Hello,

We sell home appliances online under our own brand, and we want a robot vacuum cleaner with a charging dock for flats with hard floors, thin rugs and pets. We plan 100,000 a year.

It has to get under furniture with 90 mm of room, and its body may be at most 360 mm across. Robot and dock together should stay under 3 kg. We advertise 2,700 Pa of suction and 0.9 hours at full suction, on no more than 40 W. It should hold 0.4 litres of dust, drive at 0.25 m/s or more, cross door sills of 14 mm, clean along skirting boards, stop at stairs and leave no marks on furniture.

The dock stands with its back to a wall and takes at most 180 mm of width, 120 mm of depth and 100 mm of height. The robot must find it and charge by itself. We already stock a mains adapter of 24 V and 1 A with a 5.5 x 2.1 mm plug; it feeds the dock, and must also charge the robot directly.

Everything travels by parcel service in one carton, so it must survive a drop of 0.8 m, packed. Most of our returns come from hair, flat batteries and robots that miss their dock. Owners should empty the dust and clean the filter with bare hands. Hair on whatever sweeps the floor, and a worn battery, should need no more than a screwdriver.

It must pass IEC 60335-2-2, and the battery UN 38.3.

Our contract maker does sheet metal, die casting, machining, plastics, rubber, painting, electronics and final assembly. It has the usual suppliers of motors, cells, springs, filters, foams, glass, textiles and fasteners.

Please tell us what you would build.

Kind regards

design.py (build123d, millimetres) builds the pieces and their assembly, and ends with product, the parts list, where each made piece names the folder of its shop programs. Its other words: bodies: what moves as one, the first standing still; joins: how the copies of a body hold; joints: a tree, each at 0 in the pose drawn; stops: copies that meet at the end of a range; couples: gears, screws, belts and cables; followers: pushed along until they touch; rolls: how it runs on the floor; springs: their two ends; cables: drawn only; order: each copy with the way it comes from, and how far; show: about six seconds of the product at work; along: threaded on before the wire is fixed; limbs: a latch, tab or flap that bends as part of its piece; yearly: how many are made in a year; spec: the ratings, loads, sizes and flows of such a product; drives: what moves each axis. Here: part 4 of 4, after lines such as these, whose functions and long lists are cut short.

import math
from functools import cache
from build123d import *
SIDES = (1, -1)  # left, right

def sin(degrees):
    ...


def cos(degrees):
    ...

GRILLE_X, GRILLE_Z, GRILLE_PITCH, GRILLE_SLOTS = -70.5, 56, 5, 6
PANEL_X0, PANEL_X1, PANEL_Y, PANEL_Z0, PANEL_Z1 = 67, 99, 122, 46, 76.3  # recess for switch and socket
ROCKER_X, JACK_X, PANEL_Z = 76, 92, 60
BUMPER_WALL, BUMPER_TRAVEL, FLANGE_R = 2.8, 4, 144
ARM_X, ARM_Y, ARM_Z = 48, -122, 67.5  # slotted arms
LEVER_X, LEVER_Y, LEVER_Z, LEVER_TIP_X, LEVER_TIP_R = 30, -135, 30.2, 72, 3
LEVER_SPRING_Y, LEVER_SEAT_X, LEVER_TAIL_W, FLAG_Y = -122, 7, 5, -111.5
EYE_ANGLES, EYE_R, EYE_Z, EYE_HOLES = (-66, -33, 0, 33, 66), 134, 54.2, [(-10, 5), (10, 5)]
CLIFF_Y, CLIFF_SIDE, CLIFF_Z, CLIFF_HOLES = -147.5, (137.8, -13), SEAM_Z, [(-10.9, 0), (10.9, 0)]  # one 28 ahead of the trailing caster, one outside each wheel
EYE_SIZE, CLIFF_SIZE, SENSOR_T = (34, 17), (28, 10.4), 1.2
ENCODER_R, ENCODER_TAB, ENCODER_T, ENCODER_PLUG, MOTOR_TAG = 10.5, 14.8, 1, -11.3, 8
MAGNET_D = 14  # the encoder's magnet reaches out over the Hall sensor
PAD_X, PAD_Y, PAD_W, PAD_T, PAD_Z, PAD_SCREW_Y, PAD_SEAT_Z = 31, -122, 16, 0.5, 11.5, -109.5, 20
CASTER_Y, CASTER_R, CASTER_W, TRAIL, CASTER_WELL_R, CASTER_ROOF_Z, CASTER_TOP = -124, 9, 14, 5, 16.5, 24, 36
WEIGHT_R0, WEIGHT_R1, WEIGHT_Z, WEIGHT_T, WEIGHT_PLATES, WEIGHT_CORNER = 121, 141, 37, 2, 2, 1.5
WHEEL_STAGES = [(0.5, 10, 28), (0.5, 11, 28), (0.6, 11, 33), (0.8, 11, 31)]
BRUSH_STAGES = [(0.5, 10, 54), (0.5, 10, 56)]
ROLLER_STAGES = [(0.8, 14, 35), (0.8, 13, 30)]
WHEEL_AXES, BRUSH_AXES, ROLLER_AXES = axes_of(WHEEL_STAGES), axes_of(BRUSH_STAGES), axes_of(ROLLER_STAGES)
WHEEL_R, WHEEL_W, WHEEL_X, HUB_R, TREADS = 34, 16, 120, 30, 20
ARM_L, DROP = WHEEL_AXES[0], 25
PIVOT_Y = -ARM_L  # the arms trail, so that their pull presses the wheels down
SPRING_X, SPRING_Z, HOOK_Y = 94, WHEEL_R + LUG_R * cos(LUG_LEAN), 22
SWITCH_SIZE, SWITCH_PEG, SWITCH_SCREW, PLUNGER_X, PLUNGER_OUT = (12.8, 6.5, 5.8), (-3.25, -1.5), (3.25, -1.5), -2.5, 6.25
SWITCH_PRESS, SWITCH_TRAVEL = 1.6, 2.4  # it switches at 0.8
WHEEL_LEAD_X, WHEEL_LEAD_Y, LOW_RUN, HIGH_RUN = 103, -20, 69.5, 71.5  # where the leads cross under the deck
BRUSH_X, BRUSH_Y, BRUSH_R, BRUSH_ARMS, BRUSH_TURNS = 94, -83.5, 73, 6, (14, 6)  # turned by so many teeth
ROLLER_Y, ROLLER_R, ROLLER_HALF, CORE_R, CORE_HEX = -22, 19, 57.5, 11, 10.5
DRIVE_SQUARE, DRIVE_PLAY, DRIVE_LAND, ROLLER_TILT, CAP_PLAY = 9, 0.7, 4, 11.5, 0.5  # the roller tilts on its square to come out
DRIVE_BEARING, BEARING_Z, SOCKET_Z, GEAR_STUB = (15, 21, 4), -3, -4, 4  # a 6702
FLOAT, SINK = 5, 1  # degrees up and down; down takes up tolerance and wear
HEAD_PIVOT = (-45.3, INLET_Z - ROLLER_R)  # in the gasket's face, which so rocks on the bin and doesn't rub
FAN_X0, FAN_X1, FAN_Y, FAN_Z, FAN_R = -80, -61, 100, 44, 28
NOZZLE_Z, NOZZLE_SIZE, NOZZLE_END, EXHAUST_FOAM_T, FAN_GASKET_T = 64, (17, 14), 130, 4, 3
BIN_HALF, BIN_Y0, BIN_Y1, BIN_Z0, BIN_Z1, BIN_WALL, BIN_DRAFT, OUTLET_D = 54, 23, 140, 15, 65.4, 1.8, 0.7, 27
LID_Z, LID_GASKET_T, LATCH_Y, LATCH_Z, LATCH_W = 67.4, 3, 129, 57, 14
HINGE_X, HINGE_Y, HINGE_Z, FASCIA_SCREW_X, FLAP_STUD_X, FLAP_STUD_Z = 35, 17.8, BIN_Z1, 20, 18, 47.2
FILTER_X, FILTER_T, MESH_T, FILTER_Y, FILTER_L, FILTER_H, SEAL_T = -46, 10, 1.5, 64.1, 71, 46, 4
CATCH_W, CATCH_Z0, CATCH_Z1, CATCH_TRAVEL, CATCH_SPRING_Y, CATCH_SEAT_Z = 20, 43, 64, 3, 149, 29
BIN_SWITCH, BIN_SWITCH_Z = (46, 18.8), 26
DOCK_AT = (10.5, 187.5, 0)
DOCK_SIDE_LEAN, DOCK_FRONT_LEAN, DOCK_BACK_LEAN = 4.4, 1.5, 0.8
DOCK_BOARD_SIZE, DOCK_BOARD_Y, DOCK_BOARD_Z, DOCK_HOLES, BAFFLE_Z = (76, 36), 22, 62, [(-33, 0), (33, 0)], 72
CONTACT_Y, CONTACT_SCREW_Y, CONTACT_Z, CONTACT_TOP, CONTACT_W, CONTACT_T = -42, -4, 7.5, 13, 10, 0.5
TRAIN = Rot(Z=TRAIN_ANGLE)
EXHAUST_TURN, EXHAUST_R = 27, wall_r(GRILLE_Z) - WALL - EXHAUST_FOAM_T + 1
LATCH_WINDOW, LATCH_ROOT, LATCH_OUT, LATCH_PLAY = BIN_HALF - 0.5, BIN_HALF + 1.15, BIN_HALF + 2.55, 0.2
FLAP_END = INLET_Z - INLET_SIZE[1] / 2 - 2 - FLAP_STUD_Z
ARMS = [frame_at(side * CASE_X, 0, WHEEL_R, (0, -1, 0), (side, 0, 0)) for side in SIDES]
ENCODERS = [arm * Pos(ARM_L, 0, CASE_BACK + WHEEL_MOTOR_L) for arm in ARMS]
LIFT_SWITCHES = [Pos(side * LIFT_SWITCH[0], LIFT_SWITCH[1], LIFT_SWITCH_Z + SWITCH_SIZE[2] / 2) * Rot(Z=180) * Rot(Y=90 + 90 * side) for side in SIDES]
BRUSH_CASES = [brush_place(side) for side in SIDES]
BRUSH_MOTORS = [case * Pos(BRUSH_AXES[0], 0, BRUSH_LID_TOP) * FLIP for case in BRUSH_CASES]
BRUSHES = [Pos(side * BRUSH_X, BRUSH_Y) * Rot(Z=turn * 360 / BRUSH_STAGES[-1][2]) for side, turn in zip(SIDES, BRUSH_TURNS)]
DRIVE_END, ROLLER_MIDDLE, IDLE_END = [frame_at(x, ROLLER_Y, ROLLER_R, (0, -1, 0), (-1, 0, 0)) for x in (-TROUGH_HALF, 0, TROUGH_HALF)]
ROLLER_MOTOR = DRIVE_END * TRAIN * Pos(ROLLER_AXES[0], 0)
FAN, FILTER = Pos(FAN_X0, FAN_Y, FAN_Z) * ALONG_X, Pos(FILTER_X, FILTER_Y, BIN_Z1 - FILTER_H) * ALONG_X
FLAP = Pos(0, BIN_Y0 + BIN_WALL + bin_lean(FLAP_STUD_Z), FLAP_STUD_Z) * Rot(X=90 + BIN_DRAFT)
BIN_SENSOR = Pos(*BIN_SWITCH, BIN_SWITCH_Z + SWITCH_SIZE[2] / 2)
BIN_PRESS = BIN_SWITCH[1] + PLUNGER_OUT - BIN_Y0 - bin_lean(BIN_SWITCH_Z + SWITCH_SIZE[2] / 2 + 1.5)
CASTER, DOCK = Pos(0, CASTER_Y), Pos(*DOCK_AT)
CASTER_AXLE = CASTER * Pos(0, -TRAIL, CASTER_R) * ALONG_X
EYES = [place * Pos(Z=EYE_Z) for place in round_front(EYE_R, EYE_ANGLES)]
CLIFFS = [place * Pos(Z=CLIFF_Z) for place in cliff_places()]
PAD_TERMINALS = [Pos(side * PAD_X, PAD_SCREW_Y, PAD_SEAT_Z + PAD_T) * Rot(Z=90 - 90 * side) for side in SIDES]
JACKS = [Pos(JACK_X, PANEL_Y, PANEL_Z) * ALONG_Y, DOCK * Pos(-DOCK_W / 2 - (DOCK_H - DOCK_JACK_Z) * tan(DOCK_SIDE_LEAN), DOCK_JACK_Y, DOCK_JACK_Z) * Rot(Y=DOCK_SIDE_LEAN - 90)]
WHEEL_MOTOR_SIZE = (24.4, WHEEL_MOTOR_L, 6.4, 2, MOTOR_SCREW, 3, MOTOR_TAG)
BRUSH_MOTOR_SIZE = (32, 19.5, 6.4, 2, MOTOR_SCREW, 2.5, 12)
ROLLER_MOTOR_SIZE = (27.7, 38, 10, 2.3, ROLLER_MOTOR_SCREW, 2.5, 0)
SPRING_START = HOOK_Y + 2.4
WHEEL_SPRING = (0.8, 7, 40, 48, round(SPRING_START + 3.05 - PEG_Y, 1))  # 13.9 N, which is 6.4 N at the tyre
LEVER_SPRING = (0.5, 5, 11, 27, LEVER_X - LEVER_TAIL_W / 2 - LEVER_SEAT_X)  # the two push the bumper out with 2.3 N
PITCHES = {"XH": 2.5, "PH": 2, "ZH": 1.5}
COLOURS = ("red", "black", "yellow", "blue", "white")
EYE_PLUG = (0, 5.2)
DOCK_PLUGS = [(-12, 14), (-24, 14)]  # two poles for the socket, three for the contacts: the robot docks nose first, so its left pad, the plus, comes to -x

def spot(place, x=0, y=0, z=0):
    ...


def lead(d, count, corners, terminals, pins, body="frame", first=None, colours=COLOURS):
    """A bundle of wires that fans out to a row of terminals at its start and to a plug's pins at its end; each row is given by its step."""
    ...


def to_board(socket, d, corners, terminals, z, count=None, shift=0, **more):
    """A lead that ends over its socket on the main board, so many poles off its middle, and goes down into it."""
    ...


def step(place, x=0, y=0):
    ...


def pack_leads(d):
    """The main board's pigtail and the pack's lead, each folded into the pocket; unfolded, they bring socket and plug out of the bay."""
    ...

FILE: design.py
def harness():
    # Each lead is drawn to its pins on the board without its crimp housing, and all but the pack's taut, without the 60 of slack that lets the top be lifted off
    power, motors, signal = 1.5, 1.2, 0.9  # AWG 22, 26 and 28
    wires = [
        *pack_leads(power),
        *to_board("jack", motors, [(JACK_X, PANEL_Y - 13, PANEL_Z), (JACK_X, 98, PANEL_Z), (81, 76, HIGH_RUN), (81, 12, HIGH_RUN), (65, -4, HIGH_RUN)], (4, 0, 0), HIGH_RUN),
        *to_board("bin", signal, [spot(BIN_SENSOR, 0, -6.2), spot(BIN_SENSOR, 0, -12), (BIN_SWITCH[0], 7.5, LOW_RUN)], (10, 0, 0), LOW_RUN),
        *to_board("fan", motors, [spot(FAN, 0, 6, -3.5), spot(FAN, 0, 6, -15), (-95, FAN_Y, HIGH_RUN), (-84, 70, HIGH_RUN), (-84, -57, HIGH_RUN), (-50, -57, HIGH_RUN)], (0, 2, 0), HIGH_RUN),
        *to_board("roller", motors, [spot(ROLLER_MOTOR, 7, 0, -ROLLER_MOTOR_SIZE[1]), spot(ROLLER_MOTOR, 7, 0, -58), (-8, -28, LOW_RUN), (-24, -36, LOW_RUN)], step(ROLLER_MOTOR, y=2), LOW_RUN, first="head"),
    ]
    for k, (side, name) in enumerate(zip(SIDES, ("left", "right"))):
        plug_y, way_x = PIVOT_Y - ENCODER_PLUG, side * 88
        wheel_way, lift_way = ([], []) if side > 0 else ([(way_x, -54, HIGH_RUN)], [(-83, -61, LOW_RUN)])
        wheel_lead = [spot(ENCODERS[k], ENCODER_PLUG, 0, ENCODER_T), (side * 148, plug_y, WHEEL_R), (side * 148, plug_y, 52), (side * 135, WHEEL_LEAD_Y, HIGH_RUN), (way_x, WHEEL_LEAD_Y, HIGH_RUN), *wheel_way]
        lift_lead = [spot(LIFT_SWITCHES[k], -2.5, -6.2), spot(LIFT_SWITCHES[k], -2.5, -12), (side * 101, -29, 65), (side * 83, -38, 66), *lift_way]
        tag_z, rocker_x, way = PANEL_Z + side * 3.5, ROCKER_X + side * 2, 44 + side * 2.5
        rocker_lead = [(ROCKER_X, PANEL_Y - 17, tag_z), (ROCKER_X, 88, tag_z), (rocker_x, 65, LOW_RUN), (rocker_x, 26 - side * 2, LOW_RUN), (way + 14, 10 - side * 2, LOW_RUN), (way + 14, -30 - side * 2, LOW_RUN)]
        contact_lead = [*[spot(DOCK, side * PAD_X, CONTACT_SCREW_Y + 7, z) for z in (CONTACT_Z + CONTACT_T, 22)], *[spot(DOCK * Pos(*DOCK_PLUGS[1]), side * PITCHES["PH"], DOCK_BOARD_Y, z) for z in (50, DOCK_BOARD_Z)]]
        wires += [
            *to_board(f"{name} wheel", 1, wheel_lead, step(ENCODERS[k], y=PITCHES["ZH"]), HIGH_RUN, first=f"{name} arm", colours=("blue", "red", "black", "yellow", "white")),
            *to_board(f"{name} lift", signal, lift_lead, (5, 0, 0), LOW_RUN),
            *to_board("switch", power, rocker_lead, (1.6, 0, 0), LOW_RUN, 2, side, colours=("red", "red")),
            *to_board(f"{name} brush", motors, [spot(BRUSH_MOTORS[k], z=-22.4), (side * 87, BRUSH_Y, 53.5), (side * 87, BRUSH_Y - 9, LOW_RUN)], (0, 2 * BRUSH_MOTOR_SIZE[6], 0), LOW_RUN),
            *to_board("pads", motors, [spot(PAD_TERMINALS[k], 7.5, 0, 1.1), spot(PAD_TERMINALS[k], 13, 0, 1.1), (side * (PAD_X + 13), PAD_SCREW_Y, LOW_RUN)], (0, 1, 0), LOW_RUN, 1, side, colours=COLOURS[k:]),
            *lead(motors, 1, contact_lead, (1, 0, 0), (1, 0, 0), "dock", colours=COLOURS[1 - k:]),
        ]
    for k, eye in enumerate(EYES, 1):
        wires += to_board(f"eye {k}", signal, [spot(eye, *EYE_PLUG, SENSOR_T), spot(eye, *EYE_PLUG, LOW_RUN - EYE_Z)], step(eye, PITCHES["ZH"]), LOW_RUN)
    right, left = ([(side * CLIFF_SIDE[0], CLIFF_SIDE[1], 55), (side * 135, -25, LOW_RUN), (side * 92, -25, LOW_RUN), (side * 92, -60, LOW_RUN)] for side in (-1, 1))
    for k, (cliff, way) in enumerate(zip(CLIFFS, (right, [(0, CLIFF_Y, 46), (-10, -122.3, 46), (-10, -122.3, LOW_RUN)], left)), 1):
        wires += to_board(f"cliff {k}", signal, [spot(cliff, 0, 0, SENSOR_T), *way], step(cliff, y=PITCHES["ZH"]), LOW_RUN)
    supply = [spot(JACKS[1], z=-13), spot(JACKS[1], z=-21), spot(DOCK, -57, 37, 34), spot(DOCK, -22, 39, 34), *[spot(DOCK * Pos(*DOCK_PLUGS[0]), 0, DOCK_BOARD_Y, z) for z in (48, DOCK_BOARD_Z)]]
    return wires + lead(motors, 2, supply, (0, 4, 0), (PITCHES["PH"], 0, 0), "dock", colours=("black", "red"))


# ---------------------------------------------------------------- product

UP, DOWN, LEFT, RIGHT, FRONT, BACK = [0, 0, 1], [0, 0, -1], [1, 0, 0], [-1, 0, 0], [0, -1, 0], [0, 1, 0]
HANDS = [(1, 1, "left"), (2, -1, "right")]  # copy, side, name
SHELL, BLACK, DARK, WHITE = "#77797c paint", "#1d1d1e plastic", "#2c2c2d plastic", "white plastic"
POM = "acetal (POM)"
TRIP, BIN_OUT, LID_OPEN, FILTER_OUT = 320, 300, 272, 55
LATCH_OPEN, FLAP_OPEN = 4, 70
UNLATCHED = {"left latch": LATCH_OPEN, "right latch": LATCH_OPEN}
FILTER_UNIT = "pleated filter E10 with nylon mesh prefilter, pull tab and foam edge, 71 x 46 x 11.5"


def made(material, finish, *names, **more):
    return {name: {"folder": name.lower().replace(" ", "_"), "material": material, "finish": finish, **more} for name in names}


def bought(what, *names, **more):
    return {name: {"bought": what, **more} for name in names}


def motor(what, name, size, grams, rotor="copper"):
    threads = [{"male": False, "d": size[5], "pitch": {3: 0.5, 2.5: 0.45}[size[5]], "from": [0, side * size[4], 0], "to": [0, side * size[4], -3.5]} for side in SIDES]
    return bought(what, f"{name} motor", material="steel", finish="zinc steel", grams=round(0.68 * grams), threads=threads) | bought(what, f"{name} rotor", material="steel", finish=rotor, grams=round(0.32 * grams))


def n(name, *numbers):
    return [f"{name}-{k}" for k in numbers or (1,)]


def of(name, count, k=1):
    """The k-th set of so many copies."""
    return n(name, *range(count * (k - 1) + 1, count * k + 1))


def each(k, *names):
    return [f"{name}-{k}" for name in names]


def put(names, way=UP, travel=30, **more):
    return {"put": names, "from": way, "travel": travel, **more}


def group(name, steps, way=UP, travel=80):
    return [{"group": name, "steps": steps}, put([f"@{name}"], way, travel)]


def hinge(name, on, at, axis, **more):
    return {"name": name, "type": "hinge", "on": on, "moves": name, "at": at, "axis": axis, **more}


def slide(name, on, at, axis, travel, **more):
    return {"name": name, "type": "slide", "on": on, "moves": name, "at": at, "axis": axis, "range": travel, **more}


def train(stages, joints, wheels, pinions):
    """Couples from the output back to the motor; joints and copies are listed from the motor on."""
    return [{"follows": joints[k], "drive": joints[k + 1], "ratio": -stages[k][2] / stages[k][1], "between": [pinions[k], wheels[k]]} for k in reversed(range(len(stages)))]


pieces = {
    **made("PC-ABS V0", BLACK, "Chassis"),
    **made("ABS", SHELL, "Top housing", "Bumper shell", "Bin fascia"),
    **made("ABS", "#6f6f6f paint", "Top plate"),
    **made("ABS", BLACK, "Bumper retainer", "Battery door", "Left wheel cover", "Right wheel cover", "Eye hood", "Baffle", "Dock base", "Exhaust duct", "Fan duct"),
    **made("ABS", DARK, "Dock body", "Roller trough", "Drive plate", "Idle plate", "Wheel hub", "Roller core", "Drive plug", "Idle plug"),
    **made("ABS", "grey plastic", "Brush guard"),
    **made("ABS", "clear", "Bin body", "Bin lid"),
    **made("PC", "#0c0c0d plastic", "Bumper window", "Dock window"),
    **made("PC", "clear", "Cliff lens"),
    **made(POM, WHITE, "Sleeve", "Second gear", "Axle gear", "Brush gear", "Roller pinion", "Roller gear", "End cap", "Pivot cap", "Bin catch"),
    **made(POM, BLACK, "Caster fork", "Caster roller"),
    **made(POM, BLACK, "Left lever", "Right lever"),  # carbon black, so that their flags stop infrared
    **made("PA6", "#e4dcc0 plastic", "First gear", "Third gear", "Brush cluster", "Roller cluster"),
    **made("PA6", BLACK, "Brush case", "Brush lid", "Brush hub", "Brush plate", "Drive cover"),
    **made("PA6-GF30", BLACK, "Gear case", "Left gear lid", "Right gear lid"),
    **made("TPE", "black rubber", "Tyre", "Brush sheath"),
    **made("TPE", "grey rubber", "Roller blade"),
    **made("rubber EPDM", "black rubber", "Buffer strip", "Squeegee"),
    **made("silicone", "grey rubber", "Bin flap"),
    **made("foam", "dark grey foam", "Throat gasket", "Fan gasket", "Lid gasket", "Exhaust foam", "Battery cushion"),
    **made("felt", "grey felt", "Felt washer"),
    **made("brass C360", "brass", "Motor pinion"),
    **made("cold-heading steel C10C", "zinc steel", "Caster stem"),
    **made("steel DC01", "nickel", "Charging pad"),
    **made("galvanised steel DX51D", "zinc steel", "Counterweight"),
    **made("phosphor bronze", "nickel", "Dock contact", flexible=True),
    **made("stainless steel 304", "stainless steel", "Wheel spring", "Lever spring", "Catch spring"),
    **made("FR4", "green", "Main board", "Eye board", "Cliff board", "Encoder board", "Dock board"),
    **motor("DC motor 370, 12 V 3 W 5000 rpm, with knurled shaft and rear shaft", "Wheel", WHEEL_MOTOR_SIZE, 51),
    **motor("DC motor 500, 12 V 1 W 4600 rpm, with knurled shaft", "Brush", BRUSH_MOTOR_SIZE, 44),
    **motor("brushless DC motor 380, 14.4 V 4 W 3500 rpm, with driver, leads and knurled shaft", "Roller", ROLLER_MOTOR_SIZE, 71, "steel"),
    **bought("brushless fan motor with blower, 14.4 V 28 W 26000 rpm 2700 Pa, with driver and ball bearings", "Fan", material="PBT-GF30", finish=BLACK, grams=72),
    **bought("brushless fan motor with blower, 14.4 V 28 W 26000 rpm 2700 Pa, with driver and ball bearings", "Impeller", material="PBT-GF30", finish="grey plastic", grams=26),
    **bought("lithium-ion battery pack 14.4 V 3500 mAh, 4 x 18650, with protection board and thermistor", "Battery", finish="blue plastic", grams=212),
    **bought("Micro-Fit 3.0 connector 43025-0600, 6 poles, 5 A a contact, keyed, with thumb latch, crimped on the pack's lead", "Pack plug", material="PA6", finish=BLACK, grams=1.2),
    **bought("Micro-Fit 3.0 connector 43020-0601, 6 poles, 5 A a contact, on a pigtail of 5 x AWG 22 with a JST XHP-5 plug", "Pack socket", material="PA6", finish=BLACK, grams=1.5),
    **bought("crimp ring terminal M2, uninsulated", "Ring terminal", material="brass C260", finish="tin"),
    **bought("detector microswitch 12.8 x 5.8 x 6.5, 30 V 0.1 A, plunger travel 2.4", "Microswitch", material="PBT-GF30", finish=BLACK, grams=0.5),
    **bought("detector microswitch 12.8 x 5.8 x 6.5, 30 V 0.1 A, plunger travel 2.4", "Plunger", material="PBT-GF30", finish="red plastic", grams=0.1),
    **bought("slotted optical switch ITR9608", "Light gate", finish=BLACK, grams=0.8),
    **bought(f"ring magnet {MAGNET_D} x 2 x 2, 6 poles, plastic-bonded ferrite", "Encoder magnet", finish="dark grey plastic", grams=1.1),
    **bought("sintered bronze bush 8 x 11 x 5", "Outer bush", material="sintered bronze", finish="bronze"),
    **bought("sintered bronze bush 6 x 8 x 3", "Inner bush", material="sintered bronze", finish="bronze"),
    **bought("nylon bristle tuft", "Tuft", material="PA6", finish=BLACK, flexible=True),
    **bought("nylon strip brush, 8.5 mm trim", "Bristle strip", material="PA6", finish="blue plastic", flexible=True, grams=3),
    **bought(FILTER_UNIT, "Filter", finish=WHITE, grams=10),
    **bought(FILTER_UNIT, "Filter seal", material="foam", finish="dark grey foam"),
    **bought(FILTER_UNIT, "Mesh", finish="blue plastic", grams=3),
    **bought("rubber grommet 5 x 7 x 9.5", "Grommet", material="rubber", finish="black rubber"),
    **bought("deep groove ball bearing 6702-2Z, 15 x 21 x 4", "Drive outer ring", "Drive inner ring", material="bearing steel 100Cr6", finish="steel"),
    **bought("BEARING 683", "Idle outer ring", "Idle inner ring"),
    **bought("SWITCH rocker", "Rocker switch"),
    **bought("JACK 5.5x2.1", "Charge socket"),
    **bought("ISO4035 M8x1", "Socket nut"),
    **bought("FOOT 10x2", "Dock foot"),
    **bought("DIN6799 3.2", "Caster clip"),
    **bought("ISO7089 M4", "Caster washer"),
    **bought("ISO7089 M2.5", "Fan washer"),
    **bought("ISO2338 2x12", "Brush pin"),
    **bought("ISO2338 2x14", "Roller pin"),
    **bought("ISO2338 2x16", "Gear pin"),
    **bought("ISO2338 2x18", "Caster axle"),
    # Knurls stand 0.15 over the pin and are drawn plain
    **bought("knurled pin 2 x 12, straight knurl at one end", "Hinge pin", material="stainless steel 304", finish="stainless steel"),
    **bought("knurled pin 3 x 10, straight knurl at one end", "Idle pin", material="stainless steel 304", finish="stainless steel"),
    **bought("ISO7045 M3x5", "Wheel motor screw"),
    **bought("ISO7045 M2.5x5", "Brush motor screw", "Roller motor screw"),
    **bought("TAPPING 2.9x9.5", "Housing screw", "Sleeve screw", "Board screw", "Wheel screw", "Cover screw", "Dock screw"),
    **bought("TAPPING 2.9x13", "Weight screw"),
    **bought("TAPPING 2.2x16", "Eye screw", "Baffle screw"),
    **bought("TAPPING 2.2x9.5", "Retainer screw", "Lid screw", "Brush case screw", "Fascia screw"),
    **bought("TAPPING 2.2x6.5", "Cliff screw", "Pad screw", "Door screw", "Brush screw", "End screw", "Drive cover screw", "Cap screw", "Fan screw", "Apron screw"),
    **bought("TAPPING 2.2x4.5", "Contact screw"),
    **bought("TAPPING 1.9x10", "Switch screw"),
}

bodies = {
    "frame": ["Chassis-1"],
    "bumper": each(1, "Bumper shell", "Bumper window", "Buffer strip", "Bumper retainer") + of("Retainer screw", 6),
    "caster": each(1, "Caster fork", "Caster stem", "Caster washer", "Caster clip", "Caster axle"),
    "caster roller": ["Caster roller-1"],
    "head": each(1, "Roller trough", "Drive plate", "Drive cover", "Idle plate", "Roller motor", "Roller pin", "Drive outer ring", "Idle outer ring", "End cap", "Brush guard", "Squeegee", "Throat gasket")
    + of("End screw", 6) + of("Drive cover screw", 3) + of("Roller motor screw", 2),
    "roller": each(1, "Roller gear", "Drive inner ring", "Roller core", "Drive plug", "Idle plug", "Idle pin", "Idle inner ring") + of("Roller blade", 2) + of("Bristle strip", 2),
    "roller cluster": ["Roller cluster-1"],
    "roller rotor": ["Roller rotor-1", "Roller pinion-1"],
    "fan": ["Impeller-1"],
    "bin": each(1, "Bin body", "Bin flap", "Bin fascia", "Catch spring") + of("Hinge pin", 2) + of("Fascia screw", 2),
    "bin lid": ["Bin lid-1", "Lid gasket-1"],
    "bin catch": ["Bin catch-1"],
    "filter": each(1, "Filter", "Mesh", "Filter seal"),
    "bin switch": ["Plunger-3"],
    "dock": each(1, "Dock body", "Dock window", "Dock base", "Baffle", "Dock board") + each(2, "Charge socket", "Socket nut") + of("Dock foot", 4)
    + [copy for what in ("Baffle screw", "Dock contact", "Contact screw", "Dock screw", "Apron screw") for copy in of(what, 2)],
}
joints = [
    slide("bumper", "frame", [0, ARM_Y, ARM_Z], BACK, [0, BUMPER_TRAVEL]),  # a hit on one side also yaws it by 2 degrees in its slots
    hinge("caster", "frame", spot(CASTER, z=CASTER_ROOF_Z), UP),
    hinge("caster roller", "caster", spot(CASTER_AXLE), LEFT),
    hinge("head", "frame", spot(ROLLER_MIDDLE, *HEAD_PIVOT), RIGHT, range=[-SINK, FLOAT], holds_by="load"),  # it rides on the floor by its own weight; a carpet or a sill lifts it
    hinge("roller", "head", spot(ROLLER_MIDDLE), LEFT),  # it turns as the wheels do, and throws dirt back up the ramp
    hinge("roller cluster", "head", spot(DRIVE_END * TRAIN, ROLLER_AXES[1]), LEFT),
    hinge("roller rotor", "head", spot(ROLLER_MOTOR), LEFT),
    hinge("fan", "frame", spot(FAN), RIGHT),  # the impeller's top runs back, into the nozzle
    slide("bin catch", "bin", [0, CATCH_SPRING_Y, CATCH_Z0], DOWN, [0, CATCH_TRAVEL]),
    slide("bin", "frame", [0, BIN_Y1, BIN_Z0], BACK, [0, BIN_OUT], comes_out=True, after={"bin catch": CATCH_TRAVEL}),
    hinge("bin lid", "bin", [0, HINGE_Y, HINGE_Z], LEFT, range=[0, LID_OPEN], holds_by="hand", lifted=True, after={"bin catch": CATCH_TRAVEL, "bin": BIN_OUT, **UNLATCHED}),  # it ends flat on the bin's wall
    slide("filter", "bin", [FILTER_X, FAN_Y, BIN_Z1], UP, [0, FILTER_OUT], comes_out=True, holds_by=["Filter seal-1", "Bin body-1"], after={"bin catch": CATCH_TRAVEL, "bin": BIN_OUT, **UNLATCHED, "bin lid": 120}),
    slide("bin switch", "frame", spot(BIN_SENSOR, PLUNGER_X), FRONT, [-round(BIN_PRESS, 2), round(SWITCH_TRAVEL - BIN_PRESS, 2)]),
    slide("dock", "frame", list(DOCK_AT), BACK, [0, TRIP], loose=True),
]
limbs = [
    {"name": "flap", "of": "Bin flap-1", "box": [[-BIN_HALF, FLAP_END - 1, -1], [BIN_HALF, -3.5, 0.1]], "at": spot(FLAP, 0, -3.5, -0.4), "axis": LEFT, "range": [0, FLAP_OPEN]},  # the air lifts it
    *[{"name": f"{name} latch", "of": "Bin lid-1", "box": [[min(xs), LATCH_Y - LATCH_W / 2 - 0.5, LATCH_Z - 4], [max(xs), LATCH_Y + LATCH_W / 2 + 0.5, LID_Z - 0.5]],
       "at": [side * (LATCH_ROOT + LATCH_OUT) / 2, LATCH_Y, LID_Z - 0.5], "axis": [0, -side, 0], "range": [0, LATCH_OPEN]} for _, side, name in HANDS for xs in [(side * BIN_HALF, side * (LATCH_OUT + 1))]],
]
couples = train(ROLLER_STAGES, ["roller rotor", "roller cluster", "roller"], ["Roller cluster-1", "Roller gear-1"], ["Roller pinion-1", "Roller cluster-1"])
followers = [{"joint": "bin switch", "between": ["Plunger-3", "Bin body-1"], "toward": -1}]
stops = [
    {"joint": "bumper", "at": 0, "between": ["Bumper shell-1", "Sleeve-3"]},
    {"joint": "bumper", "at": BUMPER_TRAVEL, "between": ["Bumper shell-1", "Top housing-1"]},
    {"joint": "bumper", "at": BUMPER_TRAVEL, "between": ["Bumper retainer-1", "Chassis-1"]},
    {"joint": "head", "at": -SINK, "between": ["Idle plate-1", "Chassis-1"]},
    {"joint": "head", "at": FLOAT, "between": ["Idle plate-1", "Pivot cap-3"]},
    {"joint": "bin catch", "at": 0, "between": ["Bin catch-1", "Bin fascia-1"]},
    {"joint": "bin catch", "at": CATCH_TRAVEL, "between": ["Bin catch-1", "Bin fascia-1"]},
    {"joint": "bin", "at": 0, "between": ["Bin body-1", "Chassis-1"]},
    {"joint": "bin lid", "at": 0, "between": ["Bin lid-1", "Bin body-1"]},
    {"joint": "bin lid", "at": LID_OPEN, "between": ["Bin lid-1", "Bin body-1"]},
    {"joint": "filter", "at": 0, "between": ["Filter-1", "Bin body-1"]},
]
springs = [{"copy": "Catch spring-1", "from": ["bin", [0, CATCH_SPRING_Y, CATCH_SEAT_Z]], "to": ["bin catch", [0, CATCH_SPRING_Y, CATCH_Z0]]}]
drives = [
    {"joint": "roller", "by": ["Roller motor-1", "Roller rotor-1"], "rated": 0.05, "peak": 0.15, "speed": 3600, "brake": False},
    {"joint": "fan", "by": ["Fan-1", "Impeller-1"], "rated": 0.008, "peak": 0.015, "speed": 156000, "brake": False},
]
joins = [
    ["Top plate-1", "Top housing-1", "glue"], ["Bumper window-1", "Bumper shell-1", "glue"], ["Dock window-1", "Dock body-1", "glue"],  # double-sided tape, which isn't drawn
    ["Rocker switch-1", "Top housing-1", "snap"], ["Buffer strip-1", "Bumper shell-1", "glue"],
    ["Battery cushion-1", "Battery door-1", "glue"], ["Caster stem-1", "Caster fork-1", "press"], ["Caster axle-1", "Caster fork-1", "snap"], ["Caster clip-1", "Caster stem-1", "snap"],
    ["Pack plug-1", "Pack socket-1", "snap"],
    ["Roller pinion-1", "Roller rotor-1", "press"], ["Drive outer ring-1", "Drive plate-1", "press"],
    ["Drive plug-1", "Roller core-1", "glue"], ["Idle plug-1", "Roller core-1", "glue"], ["Idle pin-1", "Idle plug-1", "press"], ["Idle outer ring-1", "End cap-1", "press"],
    ["Drive inner ring-1", "Roller gear-1", "press"], ["Idle inner ring-1", "Idle pin-1", "press"],  # push fits that may also slide, as gear and cap are shut in
    ["Brush guard-1", "Roller trough-1", "snap"], ["Squeegee-1", "Brush guard-1", "glue"], ["Throat gasket-1", "Roller trough-1", "glue"],
    ["Fan duct-1", "Fan-1", "glue"], ["Fan gasket-1", "Fan duct-1", "glue"], ["Exhaust duct-1", "Fan-1", "glue"], ["Exhaust foam-1", "Exhaust duct-1", "glue"],
    ["Bin flap-1", "Bin body-1", "snap"], ["Lid gasket-1", "Bin lid-1", "glue"],
    *[[pin, "Bin body-1", "press"] for pin in of("Hinge pin", 2)], *[[gate, "Main board-1", "solder"] for gate in of("Light gate", 2)], *[[foot, "Dock base-1", "glue"] for foot in of("Dock foot", 4)],
]
wheel_steps, brush_steps, lever_steps, tuft_steps = [], [], [], []

for k, side, name in HANDS:
    lid, cover, lever = (f"{name.title()} {what}-1" for what in ("gear lid", "wheel cover", "lever"))
    arm, case, out, inward = ARMS[k - 1], BRUSH_CASES[k - 1], [side, 0, 0], [-side, 0, 0]
    wheel_joints = [f"{name} {what}" for what in ("wheel rotor", "first gear", "second gear", "third gear", "wheel")]
    wheel_gears = each(k, "Motor pinion", "First gear", "Second gear", "Third gear", "Axle gear")
    brush_joints, brush_gears = [f"{name} brush rotor", f"{name} brush cluster", f"{name} brush"], [f"Motor pinion-{k + 2}", *each(k, "Brush cluster", "Brush gear")]
    bodies |= {joint: [copy] for joint, copy in zip(wheel_joints + brush_joints, wheel_gears + brush_gears)}
    bodies |= {f"{name} lever": [lever], f"{name} lift switch": n("Plunger", k)}
    bodies[f"{name} arm"] = [*each(k, "Gear case", "Wheel motor", "Encoder board", "Outer bush", "Inner bush"), lid, *of("Lid screw", 3, k), *of("Wheel motor screw", 2, k), *of("Gear pin", 3, k)]
    bodies[f"{name} wheel rotor"] += each(k, "Wheel rotor", "Encoder magnet")
    bodies[f"{name} wheel"] += each(k, "Wheel hub", "Tyre", "Wheel screw")
    bodies[f"{name} brush rotor"] += n("Brush rotor", k)
    bodies[f"{name} brush"] += each(k, "Brush hub", "Brush plate", "Brush screw", "Felt washer") + of("Tuft", BRUSH_ARMS, k) + of("Brush sheath", BRUSH_ARMS, k)  # the square takes the torque; the screw forms its own thread, which locks it
    joints += [
        hinge(f"{name} arm", "frame", spot(arm, ARM_L), RIGHT, range=[0, DROP], lifted=True),
        *[hinge(joint, f"{name} arm", spot(arm, x), LEFT) for joint, x in zip(wheel_joints, WHEEL_AXES)],
        *[hinge(joint, "frame", spot(case, x), [0, 0, -side]) for joint, x in zip(brush_joints, BRUSH_AXES)],
        hinge(f"{name} lever", "frame", [side * LEVER_X, LEVER_Y, LEVER_Z], [0, 0, side], range=[0, 7]),
        slide(f"{name} lift switch", "frame", spot(LIFT_SWITCHES[k - 1], PLUNGER_X), BACK, [0, SWITCH_TRAVEL]),
    ]
    couples += train(WHEEL_STAGES, wheel_joints, wheel_gears[1:], wheel_gears[:-1]) + train(BRUSH_STAGES, brush_joints, brush_gears[1:], brush_gears[:-1])
    followers += [{"joint": f"{name} lever", "between": [lever, "Bumper shell-1"], "toward": -1}, {"joint": f"{name} lift switch", "between": [f"Plunger-{k}", lid], "toward": -1}]
    stops += [{"joint": f"{name} arm", "at": 0, "between": [f"Gear case-{k}", cover]}, {"joint": f"{name} arm", "at": DROP, "between": [lid, cover]}]
    springs += [
        {"copy": f"Wheel spring-{k}", "from": ["frame", [side * SPRING_X, SPRING_START, SPRING_Z]], "to": [f"{name} arm", [side * SPRING_X, SPRING_START - WHEEL_SPRING[4], SPRING_Z]]},
        {"copy": f"Lever spring-{k}", "from": ["frame", [side * LEVER_SEAT_X, LEVER_SPRING_Y, LEVER_Z + 1]], "to": [f"{name} lever", [side * (LEVER_SEAT_X + LEVER_SPRING[4]), LEVER_SPRING_Y, LEVER_Z + 1]]},
    ]
    drives += [
        {"joint": f"{name} wheel", "by": each(k, "Wheel motor", "Wheel rotor"), "rated": 0.15, "peak": 0.35, "speed": 480, "brake": False},
        {"joint": f"{name} brush", "by": each(k, "Brush motor", "Brush rotor"), "rated": 0.03, "peak": 0.1, "speed": 900, "brake": False},
    ]
    joins += [
        [*each(k, "Motor pinion", "Wheel rotor"), "press"], [*each(k, "Encoder magnet", "Wheel rotor"), "press"], [*each(k, "Encoder board", "Wheel motor"), "solder"],
        [f"Motor pinion-{k + 2}", f"Brush rotor-{k}", "press"],
        [*each(k, "Outer bush", "Gear case"), "press"], [f"Inner bush-{k}", lid, "press"],  # light fits: each bush is shut in between its seat and the axle gear
        [*each(k, "Tyre", "Wheel hub"), "overmould"],
        [*each(k, "Brush plate", "Brush hub"), "weld"],  # by ultrasound; the ridge that melts isn't drawn
    ]
    wheel_steps += [
        *group(f"{name} wheel module", [
            put(n("Gear case", k)), put(n("Outer bush", k), inward), put(of("Gear pin", 3, k), inward),
            *group(f"{name} wheel drive", [put(each(k, "Wheel motor", "Wheel rotor")), put(n("Motor pinion", k), inward), put(n("Encoder board", k), out), put(n("Encoder magnet", k), out)], out, 45),
            put(of("Wheel motor screw", 2, k), inward), *[put(n(what, k), inward, 40) for what in ("First gear", "Second gear", "Axle gear", "Third gear")],
            *group(f"{name} lid", [put([lid]), put(n("Inner bush", k), out)], inward, 30), put(of("Lid screw", 3, k), inward),
            *group(f"{name} tyred wheel", [put(n("Wheel hub", k)), put(n("Tyre", k), out)], out, 30), put(n("Wheel screw", k), out),
        ]),
        *group(f"{name} cover", [put([cover]), put(each(k, "Microswitch", "Plunger")), put(n("Switch screw", k))]),
    ]
    brush_steps += group(f"{name} brush unit", [
        put(n("Brush case", k)), put(n("Brush pin", k)), put(n("Brush gear", k)), put(n("Brush cluster", k)),
        *group(f"{name} brush drive", [put(each(k, "Brush motor", "Brush rotor")), put(n("Motor pinion", k + 2), DOWN), put(n("Brush lid", k), DOWN), put(of("Brush motor screw", 2, k), DOWN)]),
    ])
    lever_steps += [put([lever])]
    arms = [group(f"{name} brush arm {m}", [put(n("Brush sheath", copy)), put(n("Tuft", copy), [round(v, 3) for v in step(BRUSHES[k - 1] * Rot(Z=m * 360 / BRUSH_ARMS), -1)], BRUSH_R)], DOWN, 30)
            for m, copy in enumerate(range(BRUSH_ARMS * (k - 1) + 1, BRUSH_ARMS * k + 1))]
    tuft_steps += [put(n("Felt washer", k), DOWN), *group(f"{name} side brush", [put(n("Brush hub", k)), *sum(arms, []), put(n("Brush plate", k), DOWN)], DOWN, 30)]

JACK_OUT = [-round(cos(DOCK_SIDE_LEAN), 3), 0, round(sin(DOCK_SIDE_LEAN), 3)]
order = [
    put(["Chassis-1"]),
    put(of("Cliff lens", 6)), put(of("Cliff board", 3)), put(of("Cliff screw", 3)), put(of("Charging pad", 2)), put(of("Ring terminal", 2)), put(of("Pad screw", 2)), put(["Microswitch-3", "Plunger-3"]), put(["Switch screw-3"]),
    *group("caster", [put(["Caster fork-1"]), put(["Caster stem-1"], DOWN, 40), *group("caster wheel", [put(["Caster roller-1"]), put(["Caster axle-1"], LEFT)], DOWN, 20), put(["Caster washer-1"])], DOWN, 40),
    put(["Caster clip-1"], RIGHT, 10),
    *brush_steps, put(of("Brush case screw", 4)),
    *wheel_steps, put(of("Cover screw", 6)), put(of("Wheel spring", 2)),
    *group("cleaning head", [
        put(["Roller trough-1"]), put(["Throat gasket-1"], BACK),
        *group("roller drive", [
            put(["Drive plate-1"]), put(["Roller pin-1"], RIGHT), put(["Drive outer ring-1", "Drive inner ring-1"], RIGHT), put(["Roller motor-1", "Roller rotor-1"], LEFT), put(of("Roller motor screw", 2), RIGHT),
            *[put(n(what), RIGHT) for what in ("Roller gear", "Roller pinion", "Roller cluster", "Drive cover")], put(of("Drive cover screw", 3), RIGHT),
        ], RIGHT, 50),
        put(of("End screw", 3, 1), RIGHT), put(["Idle plate-1"], LEFT), put(of("End screw", 3, 2), LEFT),
    ]),
    put(of("Pivot cap", 3)), put(of("Cap screw", 6)),
    *group("fan unit", [
        put(["Fan-1", "Impeller-1"]), put(of("Grommet", 3), UP, 10), put(["Fan duct-1"], LEFT), put(["Fan gasket-1"], LEFT), put(["Exhaust duct-1"], BACK), put(["Exhaust foam-1"], [-round(sin(EXHAUST_TURN), 2), round(cos(EXHAUST_TURN), 2), 0]),
    ]),
    put(of("Fan washer", 3), UP, 55), put(of("Fan screw", 3), UP, 55),
    *lever_steps, put(of("Sleeve", 2, 1)), put(of("Sleeve screw", 2, 1)), put(of("Lever spring", 2)),
    *[put([plate]) for plate in of("Counterweight", WEIGHT_PLATES)], put(of("Weight screw", 3)),
    *group("controller", [put(["Main board-1"]), put(of("Light gate", 2), DOWN)]), put(of("Board screw", 5)),  # the board gets its pigtail on the bench, and the pigtail's socket drops through the chase
    *group("bin", [
        put(["Bin body-1"]),
        *group("fascia", [put(["Bin fascia-1"]), put(["Bin catch-1"], FRONT), put(["Catch spring-1"], FRONT)], BACK, 30), put(of("Fascia screw", 2), FRONT, 135),
        {"put": ["Bin flap-1"], "path": [[0, 6, 0], [0, 0, 45]]}, put(each(1, "Filter", "Mesh", "Filter seal"), UP, FILTER_OUT),
        *group("bin lid", [put(["Bin lid-1"]), put(["Lid gasket-1"], DOWN)]), put(["Hinge pin-1"], LEFT), put(["Hinge pin-2"], RIGHT),
    ], BACK, 150),
    *group("top", [
        put(["Top housing-1"]), put(["Rocker switch-1"], BACK, 50), put(["Charge socket-1"], BACK, 50), put(["Socket nut-1"], FRONT, 15),
        *group("bumper", [put(["Bumper shell-1"]), put(["Bumper window-1"], FRONT), put(["Buffer strip-1"], FRONT)], FRONT, 170),
        put(of("Sleeve", 2, 2), DOWN, 45), put(of("Sleeve screw", 2, 2), DOWN, 45), put(of("Eye hood", 5), DOWN), put(of("Eye board", 5), DOWN), put(of("Eye screw", 10), DOWN),
    ]),
    put(of("Housing screw", 8), DOWN, 70), put(["Bumper retainer-1"], DOWN, 60), put(of("Retainer screw", 6), DOWN, 70), put(["Top plate-1"]),
    put(["Battery-1"], DOWN, 55), *group("pack connector", [put(["Pack socket-1"]), put(["Pack plug-1"], BACK, 10)], DOWN, 20),  # mated by hand outside the bay, then laid in its pocket
    *group("door", [put(["Battery door-1"]), put(["Battery cushion-1"])], DOWN, 20), put(of("Door screw", 2), DOWN),
    {"group": "roller", "steps": [
        put(["Roller core-1"]), put(of("Roller blade", 2) + of("Bristle strip", 2), LEFT, 125), put(["Drive plug-1"], RIGHT), put(["Idle plug-1"], LEFT), put(["Idle pin-1"], LEFT),
        *group("end cap", [put(["End cap-1"]), put(["Idle outer ring-1", "Idle inner ring-1"], RIGHT)], LEFT, 20),
    ]},
    {"put": ["@roller"], "turn": {"at": spot(DRIVE_END, z=SOCKET_Z + DRIVE_LAND / 2), "axis": BACK, "angle": ROLLER_TILT}, "path": [[round(7 * cos(ROLLER_TILT), 2), 0, -round(7 * sin(ROLLER_TILT), 2)], [0, 0, -45]]},
    *group("guard", [put(["Brush guard-1"]), put(["Squeegee-1"], DOWN)], DOWN, 40),
    *tuft_steps, put(of("Brush screw", 2), DOWN),

    *group("dock", [
        put(["Dock body-1"]), put(["Dock window-1"], FRONT), put(["Baffle-1"], DOWN, 80), put(["Dock board-1"], DOWN, 70), put(of("Baffle screw", 2), DOWN, 85), put(["Charge socket-2"], JACK_OUT), put(["Socket nut-2"], [-v for v in JACK_OUT], 12),
        *group("dock foot", [put(["Dock base-1"]), put(of("Dock contact", 2)), put(of("Contact screw", 2)), put(of("Dock foot", 4), DOWN)], DOWN, 85),
        put(of("Dock screw", 2), DOWN, 85), put(of("Apron screw", 2), DOWN),
    ], BACK, 100),
]


def cleaning(seconds, roll, time, flap=FLAP_OPEN, **more):
    return {"move": {"roll": roll, "dock": roll, "left brush": 400 * time, "right brush": 400 * time, "roller": 900 * time, "fan": 2000 * time, "flap": flap, **more}, "seconds": seconds, "steady": True}


product = {
    "name": "Robot vacuum cleaner with charging dock",
    "yearly": 100000,
    "pieces": pieces,
    "bodies": bodies,
    "joins": joins,
    "joints": joints,
    "limbs": limbs,
    "stops": stops,
    "couples": couples,
    "followers": followers,
    "springs": springs,
    "drives": drives,
    "rolls": {"along": FRONT, "wheels": [["left wheel", "Tyre-1"], ["right wheel", "Tyre-2"], ["caster roller", "Caster roller-1"]]},
    # Rails: VBAT 14.4 V, 2.8 A running and 5 A peak, from the pack through its plug, the board's pigtail (lead "battery"), a 6.3 A fuse and the rocker switch (the stop: it cuts every drive), on two contacts a pole;
    # VCHG 24 V 0.5 A from the dock's contacts over the pads (lead "pads"), or from the charge socket ("jack"), to the charger, which feeds the pack before the switch with 0.5 A up to 16.8 V;
    # 3.3 V 0.3 A from the step-down converter, which VBAT or VCHG feeds.
    # Wheel motors: a DRV8871 each, limited to 1 A; lead "wheel" to the encoder board, which also carries the Hall sensor's supply and pulses. No brakes.
    # Side brush motors (0.5 A peak): a low-side MOSFET each, with shunt and flywheel diode; lead "brush".
    # Fan (1.95 A) and roller motor (0.4 A, 1.5 A peak): each its own driver on VBAT, with PWM in and speed out; leads "fan" and "roller".
    # A shunt in VBAT shows the controller the whole draw; over 40 W it slows the roller motor, then the wheels.
    # Inputs of the controller: lift switches (lead "lift"), bin switch ("bin"), five eye boards ("eye"), three cliff boards ("cliff"),
    # and the charger's state, the bumper's light gates and the gyroscope on the main board itself. The pack's thermistor ("battery") goes to the charger.
    # Dock: 24 V 1 A from a mains adapter, which isn't drawn, through its socket and a damping resistor to the dock board, which feeds three infrared beams and,
    # through a resettable fuse and a switch that closes only when it finds the robot's resistor, the two contacts.
    "cables": harness(),
    "order": order,
    "show": [
        cleaning(1, TRIP / 2, 1, head=FLOAT), cleaning(1, TRIP, 2, head=0), cleaning(0.3, TRIP, 2.3, bumper=BUMPER_TRAVEL), cleaning(0.4, TRIP, 2.7, 0, bumper=0),
        {"move": {"bin catch": CATCH_TRAVEL}, "seconds": 0.2}, {"move": {"bin": 170, **UNLATCHED}, "seconds": 0.7}, {"move": {"bin lid": 100}, "seconds": 0.5},
        {"move": {"bin lid": 0}, "seconds": 0.4}, {"move": {"bin": 0, **dict.fromkeys(UNLATCHED, 0)}, "seconds": 0.6}, {"move": {"bin catch": 0}, "seconds": 0.2}, cleaning(1.7, 0, 4.4),
    ],
    "spec": {
        "grams": 2600,
        "volts": 14.4, "watts": 40, "run_hours": 0.9,  # at full suction
        "flows": [{"of": "air", "bar": 0.027, "in": [0, ROLLER_Y + 27, ROLLER_R + 6], "out": [GRILLE_X, NOZZLE_END + 4, GRILLE_Z], "open": {"flap": FLAP_OPEN}, "bore": 8}],
    },
}
